**Kick-off: hot-swap carrier for 2.5-inch drives**

Server operators replace failed drives from the front aisle while the machine runs. They need a carrier: a tray with a front handle that holds one drive, plugs it into the backplane and comes out again in one hand, without tools. We will make 200,000 a year.

**Drive:** SFF-8201, 15 mm high, held by its four M3 side screws. Keep its plug clear.

**Bay (fixed; depths from the drive's connector end, plug home)**
- Guides 77.5 mm apart; 17.0 to 17.8 mm of height between neighbours.
- Cage front edge 116.2 mm ahead. Behind that edge, after 2.9 mm of 1.5 mm sheet, the right side has a slot 11 mm high, with 5 mm of depth beyond the guide.
- The right guide ends in a shoulder 1.15 mm behind.
- Seven sprung contacts beside the plug, meeting the carrier 1.5 mm behind.

**Targets**
- At most 25 mm ahead of the drive when shut; at most 55 g empty.
- Plug and drag take up to 60 N. The last 3 mm must be driven, in and out, with 25 N or less at the handle.
- Release: 2 to 10 N, within 2.5 mm. The handle then offers itself by at least 15 mm.
- A push on the shut front must end on the cage, not on the plug.
- Static must reach the cage at least 7 mm before the plug is home.
- Radio shielding: front holes up to 3 mm across; contacts to the neighbours above and below at most 6 mm apart.
- The drive gives off 9 W; its air may warm by 15 K and lose 50 Pa through the carrier.
- Lamps for activity, status, "locate" and "do not remove", on 3.3 V and 50 mA.
- Indoor use; plastics to UL 94 V-0.

**Our shop:** small mouldings, zinc castings and strip parts. The strip press is 25 t, and final assembly is by hand.

---

Positions are x across from the centre, y back from the front and z from mid height, in mm. The drive's base faces up.

**1. What the bay and the plug ask**

The drive is 69.85 wide and the guides are 77.5 apart, so each side has 3.8 mm for everything that holds, slides and grounds. The plug's 60 N is the main load. The air needed is 9 W / (1.2 × 1005 × 15) = 0.5 l/s.

**2. Seating 60 N with one hand**

A plain pull handle puts the full 60 N on the fingers, against a limit of 25 N. A lever across the front divides it. Its tip is 55.8 from the pivot, and a lug bears on the edge of the cage's slot about 5.5 out, a ratio of about 10. With friction I estimate 6 to 18 N. A lever half as long would need up to 36 N, so it takes most of the width.

The lever's heel does the opposite job. Over 60 degrees its rear corner moves from y = 2 to 7.8. The cage edge is at y = 4, so the heel drives the carrier out by 3.8 mm. With the lever open, the lug lies inside the carrier's width and passes the guide.

**3. A latch that the plug can't open**

The release is pressed backward, but the latch must leave the lever's hook sideways. A sprung arm moulded on the button would have about 7.7 mm of length. At 1.2 thick and 1.4 of deflection its strain is 1.5 × 1.2 × 1.4 / 7.7² = 4.3%, too much for repeated use. A rigid bell crank with a wire spring does it instead. The button pushes it 9 mm from its pivot, and the tooth is 7.7 from the pivot. A press of 1.2 mm therefore withdraws the tooth by 1.0, enough to free the hook. A wall stops the catch at 11 degrees, 1.8 mm of press.

A torsion spring then throws the lever out. It runs free for about 22 degrees until the heel meets the cage, which brings the tip out by about 20 mm.

**4. Plastic front, zinc hinge**

One moulding for the front and both runners would be lightest. But a 60 N yank at the open lever's tip acts 24 mm from the pivot, and the stop bears at most 2.8 from it: over 500 N on about 15 mm². That averages 34 MPa, with more at the edge, and would dent PC-ABS. Zinc throughout would make the frame nearly six times as heavy.

So the front and left runner are PC-ABS, and the right runner with the lever's fork is zinc. The zinc piece has a tongue about 2.6 thick, clamped between a post of the bezel and the shield by two 2.2 × 10 screws. They have 6.7 mm of thread in the post.

The zinc runner should also take pushes on the front, but it ends at y = 121, 0.4 short of the guide's shoulder. The left runner has no shoulder behind it, and without a stop a push there would go wholly into the plug. So a lip on the bezel's left reaches 1.5 out, ahead of the cage's front edge. Its four ribs end at y = 3.65, also 0.4 short. They overlap the sheet by 1.0 and are 4.8 wide together, so 60 N there presses them with 12.5 MPa, which PC-ABS bears. The gaps can't simply be closed: the lever's lug draws the carrier about 0.1 past home, and stops that landed sooner would keep the lever from shutting.

**5. Holding the drive in 3.8 mm a side**

Rails of 0.4 stainless stand 70.2 apart, which leaves 0.17 a side. The left one has a ledge with two dimples 0.25 high, which set the drive's base 3.0 from the screw holes. Each runner is 3.0 thick, with a recess 1.7 deep for the screw heads. The heads of the rails' stakes stay flush with their inner faces, because the drive slides past them. The right rail repeats the four lightening holes of the zinc behind it, which saves 1.4 g.

Two bows of 0.12 spring strip on the left press the carrier against the right guide. Strip this thin takes no set at the large radius of their arch, so each arch is five bends of 12 degrees at R5. The tool suits the 25 t press: even the right rail, with about 470 mm of cut × 0.4 × 600 MPa, takes only 113 kN, under 12 t.

**6. Closing the front to radio noise but not to air**

A 0.25 stainless shield behind the bezel has 36 hexagonal vents, 2.35 across flats and 2.7 across corners; the outermost are cut short. The lever narrows to 8 mm in front of them, so air passes above and below it.

Rows of 0.08 spring fingers at a pitch of 5.4 are welded along the shield's upper and lower edges. Free, they stand 18.8 high over both rows; the bay presses each by 0.5 to 0.9. Their crests are at y = 12.6, so they touch the cage at least 8.6 mm before the plug is home. Two side fingers, grounded by a drive screw, do the same on the left.

**7. Lamps in front, contacts at the rear**

Eight LEDs, not drawn here, sit on a board behind the bezel. Four light a ring for activity and two show status through a clear guide and a smoked cap. One locates the drive through the air slot, and one lights the translucent button as the warning. A flat cable runs between left rail and runner to a board with seven pads, clinched to the rail's rear flange.

**Making**
- Frame: PC-ABS V-0, moulded along y with four slides; walls about 1.2, draft, pegs for heat staking.
- Lever and hinge rail: zinc die castings, drilled for the pivot pin, tumbled and painted.
- Button, cap and light guide: moulded PC V-0. Catch: moulded PA6 V-0.
- Rails and shield: 304, progressive dies; bend radius of one thickness in the rails.
- Fingers and bows: hard 301 strip, progressive dies with overbending.
- Torsion springs: coiled wire; one leg of each is cranked so that it stays on its seat.
- Boards: FR4, parts on one side.
- Bought: pivot pin 2 × 14, knurled catch pin 2 × 15, two screws, flat cable. Four M3 drive screws are supplied loose.

**Assembly**
1. Put the button, then the catch with its spring, into the frame from behind; press in the catch pin.
2. Fit the light guide from the front and snap the cap over it.
3. Solder the cable to the light board and lay both in.
4. Weld the fingers to the shield, fit it and stake it over the board.
5. Clinch the pad board to the left rail, stake the rail and solder the cable's rear end.
6. Stake the bows and side fingers.
7. Stake the right rail to the hinge rail; add lever, spring and pivot pin.
8. Slide this group in and drive the two screws from behind.

The time for this isn't worked out yet: at 200,000 a year, each minute is 3,300 hours.

**Check against the brief**

| Target | Verdict |
|---|---|
| Drive fit, plug clear | Fit met: rails 70.2 apart for a drive of at most 70.1, holes 76.6 apart. Plug not shown: the rear is open from x = -27.3 to 35.1, to be compared with SFF-8223 |
| Bay's width and height | Met: 77.0 and 15.9, without the springs that the bay presses in and the lip that stays ahead of the cage |
| 25 mm ahead of the drive | Met: 20.8, over the button |
| 55 g empty | Missed: 58 g; the zinc would need more coring |
| Last 3 mm driven | Met: the heel drives 3.8 out; 3 short of home, the lug still reaches √(8² - 5²) = 6.2 from the pivot, past the sheet at 5.5 |
| 25 N at the handle | To be tested; estimate 18 at most |
| Release 2 to 10 N, within 2.5 mm | Travel met: 1.2. Force missed as drawn: the catch's spring has no preload and gives under 1 N. It must be coiled for some 30 degrees of preload; estimate then about 4 N, to be tested |
| Handle out 15 mm | About 20 by geometry; the throw is to be tested |
| Push ends on the cage | Missed: the right runner and the lip on the left meet the cage only after 0.4, which the plug must have to spare and through which it takes the push |
| Static 7 mm before home | Distance met: 8.6. The path from the painted lever and hinge rail to the shield is to be tested; the tongue needs a face free of paint there |
| Holes 3 mm, contacts 6 mm apart | Met in the shield, 2.7, and by the contacts, 5.4. Missed at the left edge: the gap between rail and cage is up to 3.5 wide, and only the two side fingers bridge it. At the right the finger strips end 3.6 from the guide, which leaves a slot about 1 high and shorter than the 6 allowed between contacts |
| 50 Pa at 0.5 l/s | To be tested; estimate 30 with the lever shut |
| Four signals, 3.3 V, 50 mA | Places and light paths met; brightness and current to be tested, estimate 0.15 W / 3.3 V = 45 mA |
| Pads 1.5 behind the drive | Met: 1.55 |
| UL 94 V-0 | The grades chosen are V-0; confirm by certificate for walls as thin as the frame's 0.95 beside the cable and the catch's 0.8 round its pin |

**Weak spots**
- The left runner alone would yield at about 3 N sideways at its end. The steel rail and a fitted drive brace it, so an empty carrier needs care until the root is stiffened.
- The fingers come near yield at about 1.1 mm of press, so a bay much under 17 mm high would set them. In one of 17.0, so could a carrier 0.2 off centre; the guides' play in height must be worked out.
- The hook passes the tooth by only 0.3 mm, which an error in the pivot's position eats into; the tolerances must be added up before release.
- The pads have thin immersion gold; hard gold would wear better and must replace it.

**Next**

The model that follows has none of these changes yet. All three hold up its release, because each alters a mould or die.
1. Stops: as the plug comes home, the zinc runner must land on the guide's shoulder and the lip's ribs on the cage's front edge, with tolerances that still let the plug seat and the lever shut.
2. Left edge: close the gap to openings of at most 3 mm, also where the flat cable, itself wider than that, passes through. Stiffen the runner's root too, and work out its strength again.
3. Weight: take at least 3 g out of lever and hinge rail, plus whatever 1 and 2 add, and recalculate the fork.

design.py (build123d, millimetres) builds the pieces and their assembly, and ends with product, the parts list, where each made piece names the folder of its shop programs. Its other words: bodies: what moves as one, the first standing still; joins: how the copies of a body hold; joints: a tree, each at 0 in the pose drawn; holds_by: the pair that keeps a setting, or hand, or load; flexible: thin and springy; stops: copies that meet at the end of a range; followers: pushed along until they touch; springs: their two ends; order: each copy with the way it comes from, and how far; show: about six seconds of the product at work; stands: false if it is held, hung or bolted down; mounted: what a wall, door or bench holds; set: formed after fitting; part_of: the larger machine; yearly: how many are made in a year; spec: the ratings, loads, sizes and flows of such a product; tools: tool points with their payload.

FILE: design.py
"""The carrier's front is y = 0, its middle plane z = 0."""
from math import asin, atan2, cos, degrees, dist, pi, radians, sin, sqrt

from build123d import *

# Drive, SFF-8201; the user fits it with four wafer-head screws M3 x 4.5
drive_l, drive_h, drive_front = 100.45, 15, 19.8
screw_ys = [drive_front + drive_l - s for s in (90.6, 14)]
screw_z, screw_hole, base_hole_x = drive_h / 2 - 3, 3.4, 61.72 / 2

# Rails, parallel as they stand with a drive between them
rail_t, rail_r, rail_x, rail_bottom, rail_rear = 0.4, 0.4, 35.1, -6, 120.2
ledge_x, dimple_ys, dimple_d = -27.3, (screw_ys[0], 52), 2.8
left_toe, right_toe = (2.2, 2), (9, 6)  # length and top of the front flanges behind the shield; the right one is screwed to it and grounds it
bracket, bracket_z, lip, lip_x = 7.4, 5.2, 1.2, (-32.9, -29.9)  # rear flange whose two tabs are clinched through the pad board's notches

# Runners
top, side, wall, draft = 7.75, 38.5, 1.2, 0.5
runner_top, runner_waist, left_end, right_end = 7.5, 6.5, 118, 121  # the right one's end stops on the shoulder of the bay's guide
web_x, head_room, root_z = 36.8, 7, 5  # outer recess, which narrows at the runner's root
guard_y, guard_z, guard_t = 122.2, 4, 2  # the left runner's nose, which covers the flex's fold

peg_d, peg_hole, head_d, head_h, sink_d = 1.6, 1.85, 2.6, 0.4, 2.4
left_pegs = [(y, -3.6) for y in (24, 66, 109)]
right_pegs = [(23, -3), (114, -3), (114, 3)]
clip_pegs = [(28, -2.4), (32, -2.4)]  # the first only locates
board_pegs = [(-13.6, 4.3), (2.4, 4.3), (-13.6, -4.3)]

# Bezel
inner, corner_r, bevel, face_y, back_y = 6.35, 1.2, 1, 2, 16
step_x, mouth_x, joint_x = -22, -20.5, 30.5
panel_x, panel_z, tower_y = (-6, 3.8), -1.3, 5
hinge_gap = 0.3  # the lever shuts on the panel; from there to the hinge the face falls back
post_x, post_y, fixing_x, fixing_z, fixing_hole = 25, 7.6, 28.3, 3.4, 1.7
groove_y, groove_depth = (3.2, 5.4), 0.4
edge_x, edge_y, edge_z, edge_ribs = -40, 3.65, 6, (-4.5, -1.5, 1.5, 4.5)  # the lip on the left, whose ribs stop on the cage's front edge
gap_xs, gap_y, floor_gap = [(-33, -23.5), (6, 14.5), (16, 24.5)], (7.5, 12), (-2.5, 5.5, 10.3)
room_x, stop_x, divider_x, room_y = -34.3, -22.35, -15.2, 13.3  # rooms behind the front

# Button and indicator cap
button_x, button_w, button_h, button_proud, play = -28.5, 9, 10, 1, 0.2
sleeve_y, button_back, button_travel = 5.8, 7, 1.8
cap_x, cap_d, ring_r = -9, 10.5, (2.6, 4)
pipe_r, pipe_d, pipe_hole, pipe_end, spoke = 3, 1.8, 2, 16, 1.1  # light guide
snap_z, snap_w, snap_t, snap_l, snap_barb = 3.85, 1.3, 1.15, 5.8, 0.35  # the cap's two snap legs

# Catch, a bell crank: the button pushes its nose, and its tooth leaves the hook
tooth_x, tooth_y, tooth_z, tip_r = -17.7, (3.7, 5.3), 4, 0.15
catch_at, hub_r, catch_z, catch_swing, shank_x = (-18.5, 13), 2.8, 6.1, 11, (-20.6, -19.2)
nose_x, nose_r, arm_w, arm_z, spigot_r = -27.5, 1.1, 2, 5, 1.8
catch_pin_l, ridge_d, catch_hole = 15, 2.15, 2.2
catch_wire, catch_coil_r, catch_pitch, catch_coils, catch_coil_z, tail_slant = 0.8, 2.4, 0.85, 4, 2, 10  # spring of catch and button

# Lever and hinge
pivot, opening, fork_r, fork_z = (34.5, 5), 60, 2.8, 5
tip_x, heel_x, waist_z, waist_x, rib_x, rib_y = -21.3, 39.5, 4, (3.5, 25.5), 4.4, 6
hook_x, barb, hook_y, hook_z = (-17.5, -15.6), (-18.95, 5.6), 10, 4.2
ear_z, pin_d, pin_l, pin_seat, pin_hole, pin_face = (2.6, 4.8), 2, 14, 1.98, 2.05, 1.4
jaw_x, lug = 37.1, [(37.7, 7, 0.5), (40.6, 6.8, 3), (42.6, 6.2, 0.4)]  # the lug hooks behind a land of 2.9 in the cage's wall; the heel stands off it, so that the lever springs out
gusset_x, gusset_z = -3, (-4, -2)  # stiffens the lever's neck, and passes under the panel
tongue_y, tongue_hole, screw_d, screw_l, screw_head = 15.4, 2.4, 2.2, 10, (4.5, 0.8)
wire, coil_r, coil_pitch, coils, leg, leg_slant, leg_seat_z = 0.6, 1.8, 0.65, 6, 6, 8, (-2.3, -0.6)  # lever spring
crank, crank_r = 4, 2  # in wire diameters: the bent end that keeps a spring's leg on its seat

# Spring strip. Fingers and bows are drawn free: the server's bay presses them in. The lower row of fingers is like the upper
# A bent strip is a list of (straight length, turn in degrees, inner radius).
strip_r = 0.8
shield_t, shield_y, shield_x, shield_z = 0.25, 18, 34.9, 7.3
finger_t, foot = 0.08, 1.2  # the foot is laser-welded to the shield, one spot a finger
finger = [(foot, 76, strip_r), (5, 21, strip_r), (7.8, 40, strip_r), (0.4, 0, 0)]
fingers, finger_pitch, finger_w, end_slot, end_slot_y, rib_size = 12, 5.4, 3.5, 0.6, 12.2, (6, 0.7, 0.08)
vent_af, vent_pitch, vent_x, vent_z, vent_columns = 2.35, 2.7, 8, 5.9, 8
bow_t, bow_y, bow_z, bow_w, bow_pegs = 0.12, 76, -0.8, 3.8, (3.2, 0)  # the first peg only locates
arch_r = 5  # hard strip takes no set at the arch's own radius, so five shallow bends follow its curve
bow = [(4.8, -30, strip_r), (3.6, 12, arch_r), *[(4.3, 12, arch_r)] * 4, (3.6, -30, strip_r), (1.5, 0, 0)]
clip_t, clip_y, clip_fork, clip_z, clip_ear = 0.2, 34.5, 26, (1.8, 4.5), (6, 7.3)
clip = [(9, -17, strip_r), (12.2, 58, strip_r), (3.1, 0, 0)]

board_t, board_y, board_x, board_z, neck_x, neck_z = 0.8, 17, (-33.8, 9.3), 6.1, -17, 3.9
pad_board_x, pad_board_z, channel_x, channel_z = (-34.3, -27.3), 6, -35.85, 2.3
flex_t, flex_w, flex_lap, flex_x, flex_r = 0.12, 4, 2, -35.65, 0.8

# Places that follow from the sizes
lift = 9.4
rail_front, pad_y = shield_y + shield_t + rail_r + rail_t, rail_rear + rail_r + rail_t
seat_x, fork_x, snap_y = rail_x + rail_t, pivot[0] + play, tower_y + wall + 0.15
sink_h, nose = (sink_d - peg_hole) / 2, (nose_x, button_back + nose_r)
pipes = [(0, 0)] + [(pipe_r * cos(radians(a)), pipe_r * sin(radians(a))) for a in range(45, 360, 90)]
finger_xs = [(k - (fingers - 1) / 2) * finger_pitch for k in range(fingers)]
finger_gaps = [(x - finger_pitch + finger_w / 2, x - finger_w / 2) for x in finger_xs[1:]]
end_gaps = [sorted((hand * (finger_xs[-1] + finger_w / 2 + s) for s in (0, end_slot))) for hand in (-1, 1)]
vents = [(vent_x + c * vent_pitch * cos(pi / 6), (r - 2 + c % 2 / 2) * vent_pitch) for c in range(vent_columns) for r in range(5 - c % 2)]
fixings, screw_y = [(fixing_x, z) for z in (-fixing_z, fixing_z)], shield_y + shield_t + rail_t
coil_angle = 360 * coils + 180 - opening - leg_slant
coil_h = coil_pitch * coil_angle / 360
fixed_leg = (post_y - pivot[1] - (coil_r + wire / 2) * cos(radians(leg_slant))) / sin(radians(leg_slant))
arm = dist(nose, catch_at)
catch_leg_slant = degrees(atan2(catch_at[1] - nose[1], catch_at[0] - nose_x) - asin((catch_coil_r + nose_r + catch_wire / 2) / arm))
catch_leg = sqrt(arm**2 - (catch_coil_r + nose_r + catch_wire / 2)**2) + catch_wire / 2
catch_angle = 360 * catch_coils + 90 - tail_slant - catch_leg_slant
catch_coil_h = catch_pitch * catch_angle / 360
tail = (divider_x - catch_at[0] - (catch_coil_r + catch_wire / 2) * cos(radians(tail_slant))) / sin(radians(tail_slant))
on_face = (Align.CENTER, Align.CENTER, Align.MIN)


def front(y):
    """The plane across the carrier at y; it faces the front."""
    return Plane.XZ.offset(-y)


def span(u0, u1, v0, v1, r=0, mode=Mode.ADD):
    """A rectangle by its limits."""
    with Locations(((u0 + u1) / 2, (v0 + v1) / 2)):
        size = abs(u1 - u0), abs(v1 - v0)
        RectangleRounded(*size, r, mode=mode) if r else Rectangle(*size, mode=mode)


def outline(*corners):
    """A polygon; a corner (u, v, r) is rounded."""
    with BuildSketch() as shape:
        with BuildLine():
            Polyline([c[:2] for c in corners], close=True)
        make_face()
        for u, v, r in (c for c in corners if len(c) > 2):
            fillet(shape.vertices().sort_by_distance((u, v))[0], r)
    add(shape.sketch)


def both_sides(half):
    """Corners, and their mirror images about the u axis."""
    return half + [(u, -v, *r) for u, v, *r in reversed(half)]


def bent(start, heading, steps, t):
    """The section of a bent strip, from the start of its middle line."""
    with BuildSketch() as section:
        with BuildLine():
            at, way = Vector(start), Vector(1, 0).rotate(Axis.Z, heading)
            for straight, turn, r in steps:
                at = Line(at, at + way * straight) @ 1
                if turn:
                    arc = JernArc(at, way, r + t / 2, turn)
                    at, way = arc @ 1, arc % 1
        trace(line_width=t)
    add(section.sketch)


def emboss(plane, length, width, h, t):
    """A round or oblong form with walls at 45 degrees, which rises h from the plane."""
    for sunk, mode in ((0, Mode.ADD), (t, Mode.SUBTRACT)):
        with BuildSketch(plane.offset(-sunk)) as foot:
            SlotOverall(length + 2 * h, width + 2 * h) if length > width else Circle(width / 2 + h)
        extrude(foot.sketch, h, taper=45, mode=mode)


def pegs(feet, way, grip, staked, sunk=False):
    """Pegs through that grip: staked to a head or into a countersink, or as moulded, with the same volume."""
    with BuildPart() as peg:
        Cylinder(peg_d / 2, grip, align=on_face)
        with Locations((0, 0, grip - sink_h * sunk)):
            Cone(*((peg_hole / 2, sink_d / 2, sink_h) if sunk else (head_d / 2, (head_d - head_h) / 2, head_h)), align=on_face)
    with Locations(*[Plane(foot, z_dir=way) for foot in feet]):
        add(peg.part) if staked else Cylinder(peg_d / 2, peg.part.volume / (pi * peg_d**2 / 4), align=on_face)


def runner(hand, end):
    """A runner, left (-1) or right (1): it rises round the drive's screws, whose heads lie in its recess."""
    with BuildSketch(Plane.YZ.offset(hand * seat_x)) as profile:
        outline((back_y - 1, -runner_top), (35, -runner_top, 8), (45, rail_bottom, 8), (end, rail_bottom, 1.5), (end, runner_top, 2.5),
                (100, runner_top, 8), (95, runner_waist, 8), (51, runner_waist, 8), (45, runner_top, 8), (back_y - 1, runner_top))
    extrude(profile.sketch, side - seat_x, dir=(hand, 0, 0), taper=1)
    with BuildSketch(Plane.YZ.offset(hand * side)) as recess:
        add(profile.sketch_local)
        offset(amount=-wall)
        span(end - 5, end, -top, top, mode=Mode.SUBTRACT)
        span(0, end, -top, -root_z, mode=Mode.SUBTRACT)
        span(0, screw_ys[0], root_z, top, mode=Mode.SUBTRACT)
        for y in screw_ys:
            span(y - head_room / 2, y + head_room / 2, 0, top)
    extrude(recess.sketch, side - web_x, dir=(-hand, 0, 0), mode=Mode.SUBTRACT)
    with BuildSketch() as lead_in:
        outline((hand * side, end - 4), (hand * side, end), (hand * (side - 1), end))
    extrude(lead_in.sketch, top, both=True, mode=Mode.SUBTRACT)
    with Locations(Plane.YZ.offset(hand * seat_x)), Locations(*[(y, screw_z) for y in screw_ys]):
        Hole(screw_hole / 2, side - seat_x)


def finger_grooves(x0, x1, y0, y1):
    with Locations(*[((x0 + x1) / 2, (y0 + y1) / 2, z) for z in (-top, top)]):
        Box(x1 - x0, y1 - y0, 2 * groove_depth, mode=Mode.SUBTRACT)


def lightening_holes(x, t, taper=0):
    """Four holes, alike in the hinge rail's web and the right rail."""
    with BuildSketch(Plane.YZ.offset(x)) as holes:
        with Locations((sum(screw_ys) / 2, 0)), GridLocations(17, 0, 4, 1):
            RectangleRounded(14.5, 8, 2.5)
    extrude(holes.sketch, t, taper=taper, mode=Mode.SUBTRACT)


def make_frame(staked=True):
    """Bezel and left runner."""
    tube_x = cap_x + cap_d / 2
    with BuildPart() as frame:
        with BuildSketch():
            outline((-side, 0), (step_x, 0), (mouth_x, face_y), (panel_x[1], face_y), (joint_x, face_y + hinge_gap), (joint_x, back_y), (-side, back_y))
        extrude(amount=top, both=True)
        fillet(frame.edges().filter_by(Axis.Y).group_by(Axis.X)[0], corner_r)
        chamfer(frame.faces().sort_by(Axis.Y)[0].edges().sort_by(Axis.X)[:-1], bevel)
        with BuildSketch(front(shield_y)):
            span(-seat_x, room_x, rail_bottom, -rail_bottom)
        extrude(amount=shield_y - back_y)
        runner(-1, left_end)
        with BuildSketch(Plane.YZ.offset(-seat_x)):
            span(left_end - 3, guard_y, -guard_z, guard_z, 1.5)
        extrude(amount=-guard_t, taper=10)
        for y, x, z in ((shield_y + 2, web_x, root_z), (back_y - wall, seat_x, runner_top - wall)):
            with BuildSketch(Plane.YZ.offset(-side)):
                span(face_y, y, -z, z, 1)  # pocket for the side fingers
            extrude(amount=side - x, mode=Mode.SUBTRACT)

        # Lip ahead of the cage's front edge, with ribs that run to the pocket's floor, so that the slide can leave
        with BuildSketch(front(face_y)):
            span(edge_x, -web_x, -edge_z, edge_z, 0.5)
        extrude(amount=wall)
        with BuildSketch(front(edge_y)):
            for z in edge_ribs:
                span(edge_x, room_x, z - wall / 2, z + wall / 2)
        extrude(amount=edge_y - face_y + wall / 2)

        # Mouth behind the lever, with the cap's tube, the panel and the air passage
        with BuildSketch(front(face_y)):
            span(mouth_x, joint_x + 1, -inner, inner)
            span(*panel_x, panel_z, top, mode=Mode.SUBTRACT)
            with Locations((cap_x, 0)):
                Circle(cap_d / 2, mode=Mode.SUBTRACT)
                Circle(cap_d / 2 - 1)
        extrude(amount=face_y - tower_y, mode=Mode.SUBTRACT)
        with BuildSketch(front(tower_y)):
            span(panel_x[1], joint_x + 1, -inner, inner)
            span(tube_x, panel_x[1], -inner, panel_z)
        extrude(amount=tower_y - room_y, taper=draft, mode=Mode.SUBTRACT)

        # Rooms for the board, the catch, the light pipes and behind the panel, cored from behind round the board's seats
        for y, rooms in ((room_y, [(divider_x + wall, joint_x + 1, -inner)]), (sleeve_y, [(room_x, divider_x, -inner)]), (face_y + wall, [(stop_x, divider_x, -inner)]),
                         (tower_y + wall, [(divider_x + wall, tube_x - wall, -inner), (cap_x, panel_x[1] - wall, panel_z + wall)]),
                         (face_y + wall, [(tube_x + 0.3, panel_x[1] - wall, panel_z + wall)])):
            with BuildSketch(front(back_y)):
                for x0, x1, z in rooms:
                    span(x0, x1, z, inner)
                with Locations(*[(x, z * 1.25) for x, z in board_pegs]):
                    Rectangle(2.8, 5, mode=Mode.SUBTRACT)
            extrude(amount=back_y - y, taper=draft, mode=Mode.SUBTRACT)
        with BuildSketch(front(board_y)), Locations(*board_pegs):
            Circle(1.2)
        extrude(amount=board_y - back_y)
        with BuildSketch(front(sleeve_y)), Locations((button_x, 0)):
            RectangleRounded(button_w + 2 * play, button_h + 2 * play, 0.6)
        extrude(amount=sleeve_y, taper=draft, mode=Mode.SUBTRACT)
        with BuildSketch(front(tower_y)), Locations((cap_x, 0)):
            with Locations(*pipes):
                Circle(pipe_hole / 2)
            for z in (-1, 1):
                span(-snap_w / 2 - 0.1, snap_w / 2 + 0.1, z * (snap_z - snap_t - snap_barb - play), z * snap_z, play)
        extrude(amount=-wall, mode=Mode.SUBTRACT)

        # Post for the hinge rail's two screws
        with BuildSketch(front(room_y)) as post:
            span(post_x, joint_x, -inner - 0.5, inner + 0.5)
            span(post_x, joint_x - wall, screw_d - fixing_z, fixing_z - screw_d, mode=Mode.SUBTRACT)
        extrude(amount=room_y - post_y, taper=draft)
        extrude(post.sketch, room_y - tongue_y)
        with BuildSketch(front(tongue_y)), Locations(*fixings):
            Circle(fixing_hole / 2)
        extrude(amount=tongue_y - post_y, mode=Mode.SUBTRACT)

        # Air gaps under the fingers, and the catch's pin hole
        finger_grooves(-seat_x, joint_x, *groove_y)
        with BuildSketch(Plane.XY.offset(top)):
            for x0, x1 in gap_xs:
                span(x0, x1, *gap_y, 0.5)
        extrude(amount=-2, mode=Mode.SUBTRACT)
        with BuildSketch(Plane.XY.offset(-top)):
            span(*floor_gap, shield_y, 0.5)
        extrude(amount=2, mode=Mode.SUBTRACT)
        with Locations(catch_at):
            Hole(catch_hole / 2, top)

        # Channel for the flex, and the pegs
        with BuildSketch(Plane.YZ.offset(channel_x)):
            span(back_y, guard_y, -channel_z, channel_z)
        extrude(amount=room_x - channel_x, mode=Mode.SUBTRACT)
        pegs([(-seat_x, y, z) for y, z in left_pegs], (1, 0, 0), rail_t, staked, sunk=True)
        for (locator, stake), t in ((clip_pegs, clip_t), ([(bow_y + s, bow_z) for s in bow_pegs], bow_t)):
            pegs([(-web_x, *locator)], (-1, 0, 0), t, staked=False)
            pegs([(-web_x, *stake)], (-1, 0, 0), t, staked)
        pegs([(x, board_y, z) for x, z in board_pegs], (0, 1, 0), board_t + shield_t, staked)
    return frame.part


def make_hinge_rail(staked=True, drilled=True):
    """Right runner, with the lever's fork and a tongue that is screwed into the bezel."""
    heel = lambda y: pivot[0] + (pivot[1] - face_y + (y - pivot[1]) * cos(radians(opening))) / sin(radians(opening))
    with BuildPart() as rail:
        for reach in (joint_x, side):
            with BuildSketch(Plane.YZ.offset(fork_x)):
                span(face_y, back_y, -top, top)
                span(face_y, room_y - play, -fork_z, fork_z, mode=Mode.SUBTRACT)
            extrude(amount=reach - fork_x, taper=1)

        # The fork's round nose runs out in the shoulder that stops the lever's heel
        with BuildSketch():
            y = pivot[1] - fork_r
            outline((joint_x, y + 0.1), (heel(y), y, fork_r), (heel(room_y), room_y), (heel(room_y), 0), (joint_x, 0))
        extrude(amount=top, both=True, mode=Mode.SUBTRACT)
        finger_grooves(joint_x, pivot[0] + pin_face, groove_y[0], pivot[1] + pin_face)
        runner(1, right_end)

        # Seat for the spring's leg, tongue between post and shield, lightening holes and pegs
        with BuildSketch(Plane.YZ.offset(fork_x)):
            span(post_y, room_y, *leg_seat_z)
        extrude(amount=joint_x - fork_x, taper=draft)
        with BuildSketch(Plane.YZ.offset(seat_x)):
            span(tongue_y - 0.05, shield_y + 0.03, play - inner, inner - play)
        extrude(amount=post_x - seat_x, taper=draft)
        lightening_holes(seat_x, web_x - seat_x, -2)
        with BuildSketch(Plane.YZ.offset(seat_x)), Locations(*right_pegs):
            Circle(dimple_d / 2 + 2 * head_h)
        extrude(amount=head_h, taper=30, mode=Mode.SUBTRACT)
        pegs([(seat_x + head_h, y, z) for y, z in right_pegs], (-1, 0, 0), rail_t, staked)
        if drilled:
            with Locations(pivot):
                Hole(pin_seat / 2, top)
            with Locations(front(tongue_y)), Locations(*fixings):
                Hole(tongue_hole / 2, shield_y - tongue_y)
    return rail.part

def make_lever(drilled=True):
    """Drawn closed."""
    with BuildPart() as lever:
        with BuildSketch(front(face_y)):
            outline(*both_sides([(tip_x, top, 0.8), (waist_x[0] - top + waist_z, top, 1), (waist_x[0], waist_z, 1),
                                 (waist_x[1], waist_z, 1), (waist_x[1] + top - waist_z, top, 1), (heel_x, top, 0.8)]))
        extrude(amount=face_y, taper=2)
        chamfer(lever.faces().sort_by(Axis.Y)[0].edges(), 0.5)
        with BuildSketch():
            outline((tip_x, 0.6), (tip_x + 1.1, face_y), (tip_x, face_y))
        extrude(amount=top, both=True, mode=Mode.SUBTRACT)
        with Locations(front(face_y)), Locations((cap_x, 0)):
            Cone(cap_d / 2 + 0.35, cap_d / 2 + 0.45, face_y, align=on_face, mode=Mode.SUBTRACT)

        # Rib behind the waist, hollow but for the seat of the spring's leg
        with BuildSketch(front(face_y)):
            span(rib_x, joint_x, -waist_z, waist_z, 1)
        extrude(amount=face_y - rib_y, taper=2)
        for x, y in ((joint_x + 1, pivot[1] - coil_r - wire / 2), (pivot[0] - leg - 1.5, wall)):
            with BuildSketch(front(rib_y)):
                span(rib_x + wall, x, wall - waist_z, waist_z - wall, 0.8)
            extrude(amount=rib_y - y, taper=2, mode=Mode.SUBTRACT)
        fillet(lever.faces().filter_by_position(Axis.Y, wall - 0.01, wall + 0.01).filter_by(Plane.XZ).edges(), 0.35)
        with BuildSketch(front(face_y)):
            span(gusset_x, rib_x + 1, *gusset_z, 0.5)
        extrude(amount=face_y - rib_y + 1, taper=2)

        # Hook, whose long ramp runs out in the barb's square face, and two ears with the lugs
        with BuildPart():
            with BuildSketch():
                outline((hook_x[0], face_y), (hook_x[1] + 2.2, face_y), (hook_x[1] - 0.1, 4, 3), (hook_x[1] - 0.4, hook_y, 0.3),
                        (hook_x[1] - 1.3, hook_y, 0.3), (*barb, tip_r), (hook_x[0], barb[1]))
                outline((28.5, face_y), (jaw_x, face_y), *lug, (41.5, 8.4, 2), (38.6, 11.4, 1), (35, 9.4), (33, 8), (28.7, rib_y))
            extrude(amount=top, both=True)
            with BuildSketch(front(face_y)):
                span(tip_x, cap_x, -hook_z, hook_z)
                for z in (-1, 1):
                    span(post_x, lug[-1][0] + 1, z * ear_z[0], z * ear_z[1])
            extrude(amount=-hook_y, taper=1, mode=Mode.INTERSECT)
            with BuildSketch(front(face_y)), Locations((cap_x, 0)):
                Circle(cap_d / 2 + 0.35)
            extrude(amount=-hook_y, taper=-2, mode=Mode.SUBTRACT)
        if drilled:
            with Locations(pivot):
                Hole(pin_hole / 2, top)
    return lever.part


def make_button():
    with BuildPart() as button:
        with BuildSketch(front(sleeve_y)):
            RectangleRounded(button_w, button_h, 0.5)
        extrude(amount=sleeve_y + button_proud, taper=draft)
        chamfer(button.faces().sort_by(Axis.Y)[0].edges(), 0.2)
        with BuildSketch(front(-button_proud)):
            RectangleRounded(button_w - 1.8, button_h - 1.8, 0.4)
        extrude(amount=-0.2, taper=45, mode=Mode.SUBTRACT)

        # Flange and hollow
        with BuildSketch(front(button_back)):
            RectangleRounded(button_w, 2 * catch_z, 0.5)
        extrude(amount=button_back - sleeve_y)
        with BuildSketch(front(button_back)):
            RectangleRounded(button_w - 2 * wall, button_h - 2 * wall, 0.4)
        extrude(amount=button_back + button_proud - 1.5, taper=draft, mode=Mode.SUBTRACT)
    return button.part

def make_catch():
    """The spring's coil lies round the spigot, and its leg behind the nose."""
    with BuildPart() as catch:
        with BuildSketch():
            SlotCenterPoint((Vector(nose) + Vector(catch_at)) / 2, nose, arm_w)
        extrude(amount=arm_z, both=True, taper=draft)
        with BuildSketch():
            outline((shank_x[0], tooth_y[0], 0.2), (tooth_x - 1, tooth_y[0]), (tooth_x, tooth_y[1], tip_r),
                    (shank_x[1], tooth_y[1]), (shank_x[1] + 0.3, catch_at[1] - 2), (shank_x[0] - 2, 10.8), (shank_x[0], tooth_y[1]))
        extrude(amount=tooth_z, both=True, taper=draft)
        with BuildSketch():
            for at, r in ((nose, nose_r), (catch_at, hub_r)):
                with Locations(at):
                    Circle(r)
        extrude(amount=catch_z, both=True, taper=draft)
        with BuildSketch(Plane.XY.offset(catch_coil_z - catch_wire / 2)), Locations(catch_at):
            Circle(hub_r + play)
            Circle(spigot_r, mode=Mode.SUBTRACT)
        extrude(amount=catch_z, taper=-draft, mode=Mode.SUBTRACT)
        with Locations(catch_at):
            Hole(pin_d / 2, catch_z)
    return catch.part


def make_cap():
    """Smoked disc with four ring windows and the status window."""
    with BuildPart() as cap:
        with Locations(front(face_y)):
            Cone(cap_d / 2, cap_d / 2 - 0.05, face_y, align=on_face)
        chamfer(cap.faces().sort_by(Axis.Y)[0].edges(), 0.5)
        with BuildSketch(front(0)):
            Circle(ring_r[1])
            Circle(ring_r[0], mode=Mode.SUBTRACT)
            for turn in (0, 90):
                Rectangle(cap_d, 0.6, rotation=turn, mode=Mode.SUBTRACT)
            with GridLocations(0, 1, 1, 3):
                SlotOverall(2.6, 0.6)
        extrude(amount=-0.2, mode=Mode.SUBTRACT)
        with BuildSketch(front(face_y)), GridLocations(0, 2 * snap_z - snap_t, 1, 2):
            Rectangle(snap_w, snap_t)
        extrude(amount=-snap_l, taper=draft)
        with BuildSketch(Plane.YZ):
            outline((snap_y, snap_z - play), (snap_y, snap_z + snap_barb), (snap_y + play, snap_z + snap_barb), (face_y + snap_l, snap_z - play))
            mirror(about=Plane.XZ)
        extrude(amount=snap_w / 2 - 0.1, both=True)
    return cap.part


def make_light_guide():
    """Five clear pipes, shut in behind the cap. Four end in the ring's segments; spokes tie them to the status pipe."""
    with BuildPart() as guide:
        with BuildSketch(front(tower_y)):
            Circle(ring_r[1])
            Circle(pipe_r - pipe_hole / 2, mode=Mode.SUBTRACT)
            for turn in (0, 90):
                Rectangle(cap_d, snap_w + 2 * play, rotation=turn, mode=Mode.SUBTRACT)
            Circle(pipe_d / 2)
        extrude(amount=tower_y - face_y - 0.1, taper=draft)
        with BuildSketch(front(tower_y)):
            for turn in (45, -45):
                Rectangle(2 * pipe_r, spoke, rotation=turn)
        extrude(amount=spoke)
        with BuildSketch(front(tower_y)), Locations(*pipes):
            Circle(pipe_d / 2)
        extrude(amount=tower_y - pipe_end, taper=draft)
    return guide.part


def make_shield():
    """Vented plate; three embosses keep it off the light board."""
    with BuildPart() as shield:
        with BuildSketch(front(shield_y)):
            Rectangle(2 * shield_x, 2 * shield_z)
        extrude(amount=-shield_t)
        for x, z in board_pegs:
            emboss(front(shield_y).shift_origin((x, shield_y, z)), head_d, head_d, shield_y - board_y - board_t, shield_t)
        with BuildSketch(front(shield_y)):
            with Locations(*vents):
                RegularPolygon(vent_af / 2, 6, major_radius=False)
            span(0, shield_x, -vent_z, vent_z, mode=Mode.INTERSECT)
            for places, d in ((board_pegs, peg_hole), (fixings, tongue_hole)):
                with Locations(*places):
                    Circle(d / 2)
        extrude(amount=1, both=True, mode=Mode.SUBTRACT)
    return shield.part


def make_finger_strip():
    """The upper row of contact fingers. Free, their tips clear the bezel; pressed, they slide in its groove."""
    with BuildPart() as strip:
        with BuildSketch(Plane.YZ):
            bent((shield_y + shield_t + finger_t / 2, shield_z - foot), 90, finger, finger_t)
        extrude(amount=shield_x, both=True)
        ramp = strip.faces().filter_by(lambda f: f.normal_at().Z < -0.9).sort_by(SortBy.AREA)[-1]
        for x in finger_xs:
            emboss(Plane(ramp.center() + (x, 0, 0), ramp.normal_at().cross(Vector(1, 0, 0)), ramp.normal_at()), *rib_size, finger_t)
        with BuildSketch(Plane.XY.offset(shield_z)):
            for gaps, y in ((finger_gaps, rail_front), (end_gaps, end_slot_y)):
                for x0, x1 in gaps:
                    span(x0, x1, 0, y)
        extrude(amount=top, mode=Mode.SUBTRACT)
    return strip.part


def toe_and_holes(hand, toe, toe_top, stakes):
    """A rail's front flange, the drive's side holes (SFF-8201) and the holes for its pegs."""
    with BuildSketch(Plane.XY.offset(rail_bottom)) as flange:
        bent((hand * (rail_x + rail_t / 2), rail_front + 1), -90, [(1, -90 * hand, rail_r), (toe, 0, 0)], rail_t)
    extrude(flange.sketch, toe_top - rail_bottom, dir=(0, 0, 1))
    for places, d in (([(y, screw_z) for y in screw_ys], screw_hole), (stakes, peg_hole)):
        with Locations(Plane.YZ.offset(hand * rail_x)), Locations(*places):
            Hole(d / 2, 1)


def make_left_rail(clinched=True):
    """Its two tabs stand upright until the pad board lies between them."""
    mid, turn = -rail_x - rail_t / 2, 180 if clinched else 90
    with BuildPart() as rail:
        with BuildSketch(front(rail_rear)):
            bent((mid, rail_bottom), 90, [(top - rail_r - rail_bottom, -90, rail_r), (ledge_x + rail_x - rail_r, 0, 0)], rail_t)
        extrude(amount=rail_rear - rail_front)
        for y in dimple_ys:
            emboss(Plane((-base_hole_x, y, top), z_dir=(0, 0, -1)), dimple_d, dimple_d, top - drive_h / 2, rail_t)
        toe_and_holes(-1, *left_toe, left_pegs)
        with Locations(Plane.YZ.offset(-rail_x)), Locations(*left_pegs):
            CounterSinkHole(peg_hole / 2, sink_d / 2, rail_t, 90)
        with BuildSketch():
            bent((mid, rail_rear - 1), 90, [(1, -90, rail_r), (bracket, 0, 0)], rail_t)
        extrude(amount=bracket_z, both=True)
        for z in (-1, 1):
            with BuildSketch(Plane.YZ.offset(lip_x[0])):
                bent((pad_y - rail_t / 2, 0), 90 * z, [(bracket_z, -turn * z, board_t / 2), (lip + radians(180 - turn) * (board_t + rail_t) / 2, 0, 0)], rail_t)
            extrude(amount=lip_x[1] - lip_x[0], dir=(1, 0, 0))
    return rail.part


def make_right_rail():
    with BuildPart() as rail:
        with BuildSketch(Plane.YZ.offset(rail_x)):
            outline((rail_front, rail_bottom), (right_end, rail_bottom, 1.5), (right_end, runner_top, 2.5), (rail_front, runner_top))
        extrude(amount=rail_t)
        for y, z in right_pegs:
            emboss(Plane((seat_x, y, z), z_dir=(1, 0, 0)), dimple_d, dimple_d, head_h, rail_t)
        toe_and_holes(1, *right_toe, right_pegs)
        lightening_holes(rail_x, rail_t)
        with Locations(front(screw_y)), Locations(*fixings):
            Hole(tongue_hole / 2, rail_t)
    return rail.part


def make_side_spring():
    """Two bows, staked in the middle; their ends slide in the runner's recess."""
    with BuildPart() as spring:
        with BuildSketch():
            bent((-bow_t / 2, 0), -90, bow, bow_t)
            mirror(about=Plane.XZ)
        extrude(amount=bow_w / 2, both=True)
        with Locations(Plane.YZ), Locations(*[(s, 0) for s in bow_pegs]):
            Hole(peg_hole / 2, bow_t)
    return spring.part


def make_side_fingers():
    """Two contact fingers; the drive's front screw grounds their ear."""
    with BuildPart() as fork:
        with BuildSketch():
            bent((-clip_t / 2, clip_y), -90, clip, clip_t)
        extrude(amount=clip_z[1], both=True)
        with BuildSketch(Plane.YZ):
            span(0, clip_fork, -clip_z[0], clip_z[0])
        extrude(amount=-10, mode=Mode.SUBTRACT)
        with BuildSketch(Plane.YZ):
            span(screw_ys[0] - clip_ear[0] / 2, screw_ys[0] + clip_ear[0] / 2, 0, clip_ear[1], 1)
        extrude(amount=-clip_t)
        for places, d in (([(screw_ys[0], screw_z)], screw_hole), (clip_pegs, peg_hole)):
            with Locations(Plane.YZ), Locations(*places):
                Hole(d / 2, clip_t)
    return fork.part


def torsion_spring(d, r, pitch, angle, first, last, cranked):
    """Its first leg lies along y. The cranked leg's end is bent along the coil, toward its middle."""
    height = pitch * angle / 360
    with BuildPart() as spring:
        with BuildLine():
            coil = Helix(pitch, height, r, (0, 0, -height / 2), lefthand=True)
            a, b = coil @ 0 + (0, first), coil @ 1 + Vector(0, -last).rotate(Axis.Z, -angle)
            lead = FilletPolyline(a + (0, 0, crank * d), a, coil @ 0, radius=crank_r * d) if cranked == "first" else Line(a, coil @ 0)
            FilletPolyline(coil @ 1, b, b - (0, 0, crank * d), radius=crank_r * d) if cranked == "last" else Line(coil @ 1, b)
        with BuildSketch(Plane(lead @ 0, z_dir=lead % 0)):
            Circle(d / 2)
        sweep()
    return spring.part


def make_lever_spring():
    """Its fixed leg's cranked end lies across the hinge rail's rib."""
    return torsion_spring(wire, coil_r, coil_pitch, coil_angle, fixed_leg, leg, "first")


def make_catch_spring():
    """Its tail bears on the bezel's divider, which winds it up as the catch is pushed in; its leg's cranked end lies behind the nose."""
    return torsion_spring(catch_wire, catch_coil_r, catch_pitch, catch_angle, tail, catch_leg, "last")


light_board_corners = both_sides([(board_x[0], neck_z), (neck_x, neck_z, 0.5), (neck_x, board_z), (board_x[1], board_z)])


def make_light_board():
    with BuildPart() as board:
        with BuildSketch():
            outline(*light_board_corners)
            with Locations(*board_pegs):
                Circle(peg_hole / 2, mode=Mode.SUBTRACT)
        extrude(amount=board_t)
    return board.part


def make_pad_board():
    with BuildPart() as board:
        with BuildSketch():
            span(*pad_board_x, -pad_board_z, pad_board_z)
            for z in (-1, 1):
                span(lip_x[0] - 0.1, lip_x[1] + 0.1, z * bracket_z, z * top, mode=Mode.SUBTRACT)
                with Locations((lip_x[0] + 0.4, z * bracket_z), (lip_x[1] - 0.4, z * bracket_z)):
                    Circle(0.5, mode=Mode.SUBTRACT)  # the router's relief in the notch's corners
        extrude(amount=board_t)
    return board.part


def make_flex():
    """It is soldered to the light board's front, away from the shield, and to the pad board's back."""
    x0, x1, fold = board_x[0] + flex_lap, pad_board_x[0] + flex_lap, flex_x + flex_r + flex_t / 2
    with BuildPart() as flex:
        with BuildSketch():
            bent((x0, board_y - flex_t / 2), 180, [(x0 - fold, -90, flex_r), (pad_y + board_t - board_y - 2 * flex_r, -90, flex_r), (x1 - fold, 0, 0)], flex_t)
        extrude(amount=flex_w / 2, both=True)
    return flex.part


def make_pivot_pin():
    with BuildPart() as pin:
        Cylinder(pin_d / 2, pin_l, align=on_face)
        chamfer(pin.edges().filter_by(GeomType.CIRCLE), 0.2)
    return pin.part


def make_catch_pin():
    """Its ridges bite into the catch; its plain ends turn in the bezel."""
    with BuildPart() as pin:
        Cylinder(pin_d / 2, catch_pin_l)
        chamfer(pin.edges().filter_by(GeomType.CIRCLE), 0.2)
        with PolarLocations(ridge_d / 2 - 0.2, 3):
            Cylinder(0.2, catch_pin_l / 3)
    return pin.part


def make_screw():
    r, (head, high) = screw_d / 2, screw_head
    with BuildPart() as screw:
        with BuildSketch(Plane.XZ):
            outline((0, -screw_l), (r - 0.3, -screw_l), (r, 0.7 - screw_l), (r, 0), (head / 2, 0), (head / 2, high, 0.3), (0, high))
        revolve(axis=Axis.Z)
        with BuildSketch(Plane.XY.offset(high)):
            for turn in (0, 90):
                Rectangle(2, 0.5, rotation=turn)
        extrude(amount=-high, mode=Mode.SUBTRACT)
    return screw.part


up = Pos(0, 0, lift)
swung = Pos(*pivot) * Rot(0, 0, opening) * Pos(-pivot[0], -pivot[1])
coiled = up * Pos(*pivot) * Rot(0, 0, 90 - leg_slant)
catch_coiled = up * Pos(*catch_at, catch_coil_z + catch_coil_h / 2) * Rot(0, 0, -tail_slant)

if __name__ == "__main__":
    assembly = Compound(children=[
        up * make_frame(),  # Frame-1
        up * make_hinge_rail(),  # Hinge rail-1
        up * swung * make_lever(),  # Lever-1
        up * Pos(button_x, 0) * make_button(),  # Button-1
        up * make_catch(),  # Catch-1
        catch_coiled * make_catch_spring(),  # Catch spring-1
        up * Pos(cap_x, 0) * make_cap(),  # Indicator cap-1
        up * Pos(cap_x, 0) * make_light_guide(),  # Light guide-1
        up * make_shield(),  # Shield-1
        *[up * Rot(0, turn, 0) * make_finger_strip() for turn in (0, 180)],  # Finger strip
        up * make_left_rail(),  # Left rail-1
        up * make_right_rail(),  # Right rail-1
        up * Pos(-web_x, bow_y, bow_z) * make_side_spring(),  # Side spring-1
        up * Pos(-web_x, 0) * make_side_fingers(),  # Side fingers-1
        coiled * make_lever_spring(),  # Lever spring-1
        up * Pos(0, board_y + board_t) * Rot(90, 0, 0) * make_light_board(),  # Light board-1
        up * Pos(0, pad_y) * Rot(-90, 0, 0) * make_pad_board(),  # Pad board-1
        up * make_flex(),  # Flex cable-1
        up * Pos(*pivot, -pin_l / 2) * make_pivot_pin(),  # Pivot pin-1
        up * Pos(*catch_at) * make_catch_pin(),  # Catch pin-1
        *[up * Pos(x, screw_y, z) * Rot(-90, 0, 0) * make_screw() for x, z in fixings],  # Screw
    ])

sheet = {"material": "stainless steel 304", "finish": "stainless steel"}
springy = {"material": "stainless spring steel 301", "finish": "stainless steel", "flexible": True}
amber = "#a8641c plastic"
product = {
    "name": "2.5-inch hot-swap drive carrier",
    "yearly": 200000,
    "pieces": {
        "Frame": {"folder": "frame", "material": "PC-ABS V0", "finish": "black plastic", "set": True},
        "Hinge rail": {"folder": "hinge_rail", "material": "zinc", "finish": "black paint", "set": True},
        "Lever": {"folder": "lever", "material": "zinc", "finish": "black paint"},
        "Button": {"folder": "button", "material": "PC V0", "finish": "#5e1e2e plastic"},  # translucent
        "Catch": {"folder": "catch", "material": "PA6 V0", "finish": "#303034 plastic"},
        "Catch spring": {"folder": "catch_spring", **springy},
        "Indicator cap": {"folder": "cap", "material": "PC V0", "finish": "#20242c plastic"},  # smoked and translucent
        "Light guide": {"folder": "light_guide", "material": "PC V0", "finish": "clear"},
        "Shield": {"folder": "shield", **sheet},
        "Finger strip": {"folder": "finger_strip", **springy},
        "Left rail": {"folder": "left_rail", **sheet, "set": True},
        "Right rail": {"folder": "right_rail", **sheet},
        "Side spring": {"folder": "side_spring", **springy},
        "Side fingers": {"folder": "side_fingers", **springy},
        "Lever spring": {"folder": "lever_spring", **springy},
        "Light board": {"folder": "light_board", "material": "FR4", "finish": amber},
        "Pad board": {"folder": "pad_board", "material": "FR4", "finish": amber},
        "Flex cable": {"bought": "flat flexible cable, polyimide, 7 ways at 0.5 pitch, 112 long, solder ends on the same side", "material": "polyimide", "finish": amber, "grams": 0.15, "flexible": True},
        "Pivot pin": {"bought": "hardened dowel pin 2 m6 x 14, stainless C1, ISO 8734", "material": "stainless steel 420", "finish": "stainless steel", "grams": 0.34},
        "Catch pin": {"bought": "centre-knurled hinge pin 2 x 15, stainless A1", "material": "stainless steel 303", "finish": "stainless steel", "grams": 0.37},
        "Screw": {"bought": "wafer-head thread-forming screw for plastics 2.2 x 10, head 4.5 x 0.8, cross recess", "material": "bolt steel 23MnB4", "finish": "zinc steel", "grams": 0.35,
                  "threads": [{"male": True, "d": screw_d, "pitch": -1, "from": [0, 0, 0], "to": [0, 0, -screw_l]}]}},
    "bodies": {"frame": ["Frame-1"], "lever": ["Lever-1"], "button": ["Button-1"], "catch": ["Catch-1", "Catch pin-1"]},
    "joins": [*[["Frame-1", copy, "stake"] for copy in ("Shield-1", "Light board-1", "Left rail-1", "Side spring-1", "Side fingers-1")],
              ["Hinge rail-1", "Right rail-1", "stake"], ["Pivot pin-1", "Hinge rail-1", "press"], ["Catch pin-1", "Catch-1", "press"], ["Indicator cap-1", "Frame-1", "snap"],
              ["Finger strip-1", "Shield-1", "weld"], ["Finger strip-2", "Shield-1", "weld"],
              ["Flex cable-1", "Light board-1", "solder"], ["Flex cable-1", "Pad board-1", "solder"], ["Pad board-1", "Left rail-1", "crimp"]],
    "joints": [
        {"name": "lever", "type": "hinge", "on": "frame", "moves": "lever", "at": [*pivot, lift], "axis": [0, 0, -1], "range": [0, opening], "holds_by": ["Catch-1", "Lever-1"]},
        {"name": "button", "type": "slide", "on": "frame", "moves": "button", "at": [button_x, 0, lift], "axis": [0, 1, 0], "range": [0, button_travel]},
        {"name": "catch", "type": "hinge", "on": "frame", "moves": "catch", "at": [*catch_at, lift], "axis": [0, 0, -1], "range": [0, catch_swing]}],
    "followers": [{"joint": "catch", "between": ["Catch-1", "Button-1", "Lever-1"], "toward": -1}],
    "stops": [{"joint": "lever", "at": 0, "between": ["Lever-1", "Hinge rail-1"]}, {"joint": "lever", "at": opening, "between": ["Lever-1", "Frame-1"]},
              {"joint": "button", "at": 0, "between": ["Button-1", "Frame-1"]}, {"joint": "button", "at": button_travel, "between": ["Catch-1", "Frame-1"]}],
    "springs": [{"copy": "Lever spring-1", "from": ["frame", (coiled * Pos(coil_r, fixed_leg, crank * wire - coil_h / 2)).position],
                 "to": ["lever", (up * swung * Pos(pivot[0] - leg, pivot[1] - coil_r, coil_h / 2)).position]},
                {"copy": "Catch spring-1", "from": ["frame", (catch_coiled * Pos(catch_coil_r, tail, -catch_coil_h / 2)).position],
                 "to": ["catch", (catch_coiled * Rot(0, 0, -catch_angle) * Pos(catch_coil_r, -catch_leg, catch_coil_h / 2 - crank * catch_wire)).position]}],

    "order": [
        {"put": ["Frame-1"]},
        {"put": ["Button-1"], "from": [0, 1, 0], "travel": 20},
        {"group": "catch", "steps": [{"put": ["Catch-1"]}, {"put": ["Catch spring-1"], "from": [0, 0, 1], "travel": 8}]},
        {"put": ["@catch"], "from": [0, 1, 0], "travel": 20},
        {"put": ["Catch pin-1"], "from": [0, 0, 1], "travel": 18},
        {"put": ["Light guide-1"], "from": [0, -1, 0], "travel": 18},
        {"put": ["Indicator cap-1"], "from": [0, -1, 0], "travel": 10},
        {"group": "circuit", "steps": [{"put": ["Flex cable-1"]}, {"put": ["Light board-1"], "from": [1, 0, 0], "travel": 5}]},
        {"put": ["@circuit"], "path": [[0, 5, 0], [10, 0, 0], [0, 0, 20]]},
        {"group": "shield", "steps": [{"put": ["Shield-1"]}, {"put": ["Finger strip-1"], "from": [0, 0, 1], "travel": 5}, {"put": ["Finger strip-2"], "from": [0, 0, -1], "travel": 5}]},
        {"put": ["@shield"], "path": [[0, 18, 0], [0, 0, 25]]},
        {"group": "rail", "steps": [{"put": ["Left rail-1"]}, {"put": ["Pad board-1"], "from": [0, 1, 0], "travel": 5}]},
        {"put": ["@rail"], "path": [[10, 0, 0], [0, 0, 25]]},  # a hot bar then solders the flex to the clinched pad board
        {"put": ["Side spring-1", "Side fingers-1"], "from": [-1, 0, 0], "travel": 10},
        {"group": "hinge", "steps": [{"put": ["Hinge rail-1"]}, {"put": ["Right rail-1"], "from": [-1, 0, 0], "travel": 15}, {"put": ["Lever-1"], "from": [1, -1, 0], "travel": 15},
                                     {"put": ["Lever spring-1"], "from": [-1, 0, 0], "travel": 15}, {"put": ["Pivot pin-1"], "from": [0, 0, 1], "travel": 16}]},
        {"put": ["@hinge"], "from": [1, 0, 0], "travel": 35},
        {"put": ["Screw-1", "Screw-2"], "from": [0, 1, 0], "travel": 12}],
    "show": [{"move": {"lever": opening}, "seconds": 1.8}, {"light": True, "seconds": 1.4}, {"move": {"button": button_travel}, "seconds": 0.8},
             {"move": {"lever": 0}, "seconds": 1.2}, {"move": {"button": 0}, "seconds": 0.6}],
    "stands": False, "mounted": ["Frame-1", "Hinge rail-1"], "part_of": "server",  # the runners slide in the bay's guides, and the lug locks them there
    "spec": {"mates": [["Left rail-1", "drive 2.5 bay"]], "swap": {"pull": [0, -1, 0], "grip": "Lever-1", "release": "button", "tools": False},
             "air": {"in": [0, -1, 0], "watts": 9, "rise": 15}, "volts": 3.3, "watts": 0.15, "grams": 58},
}
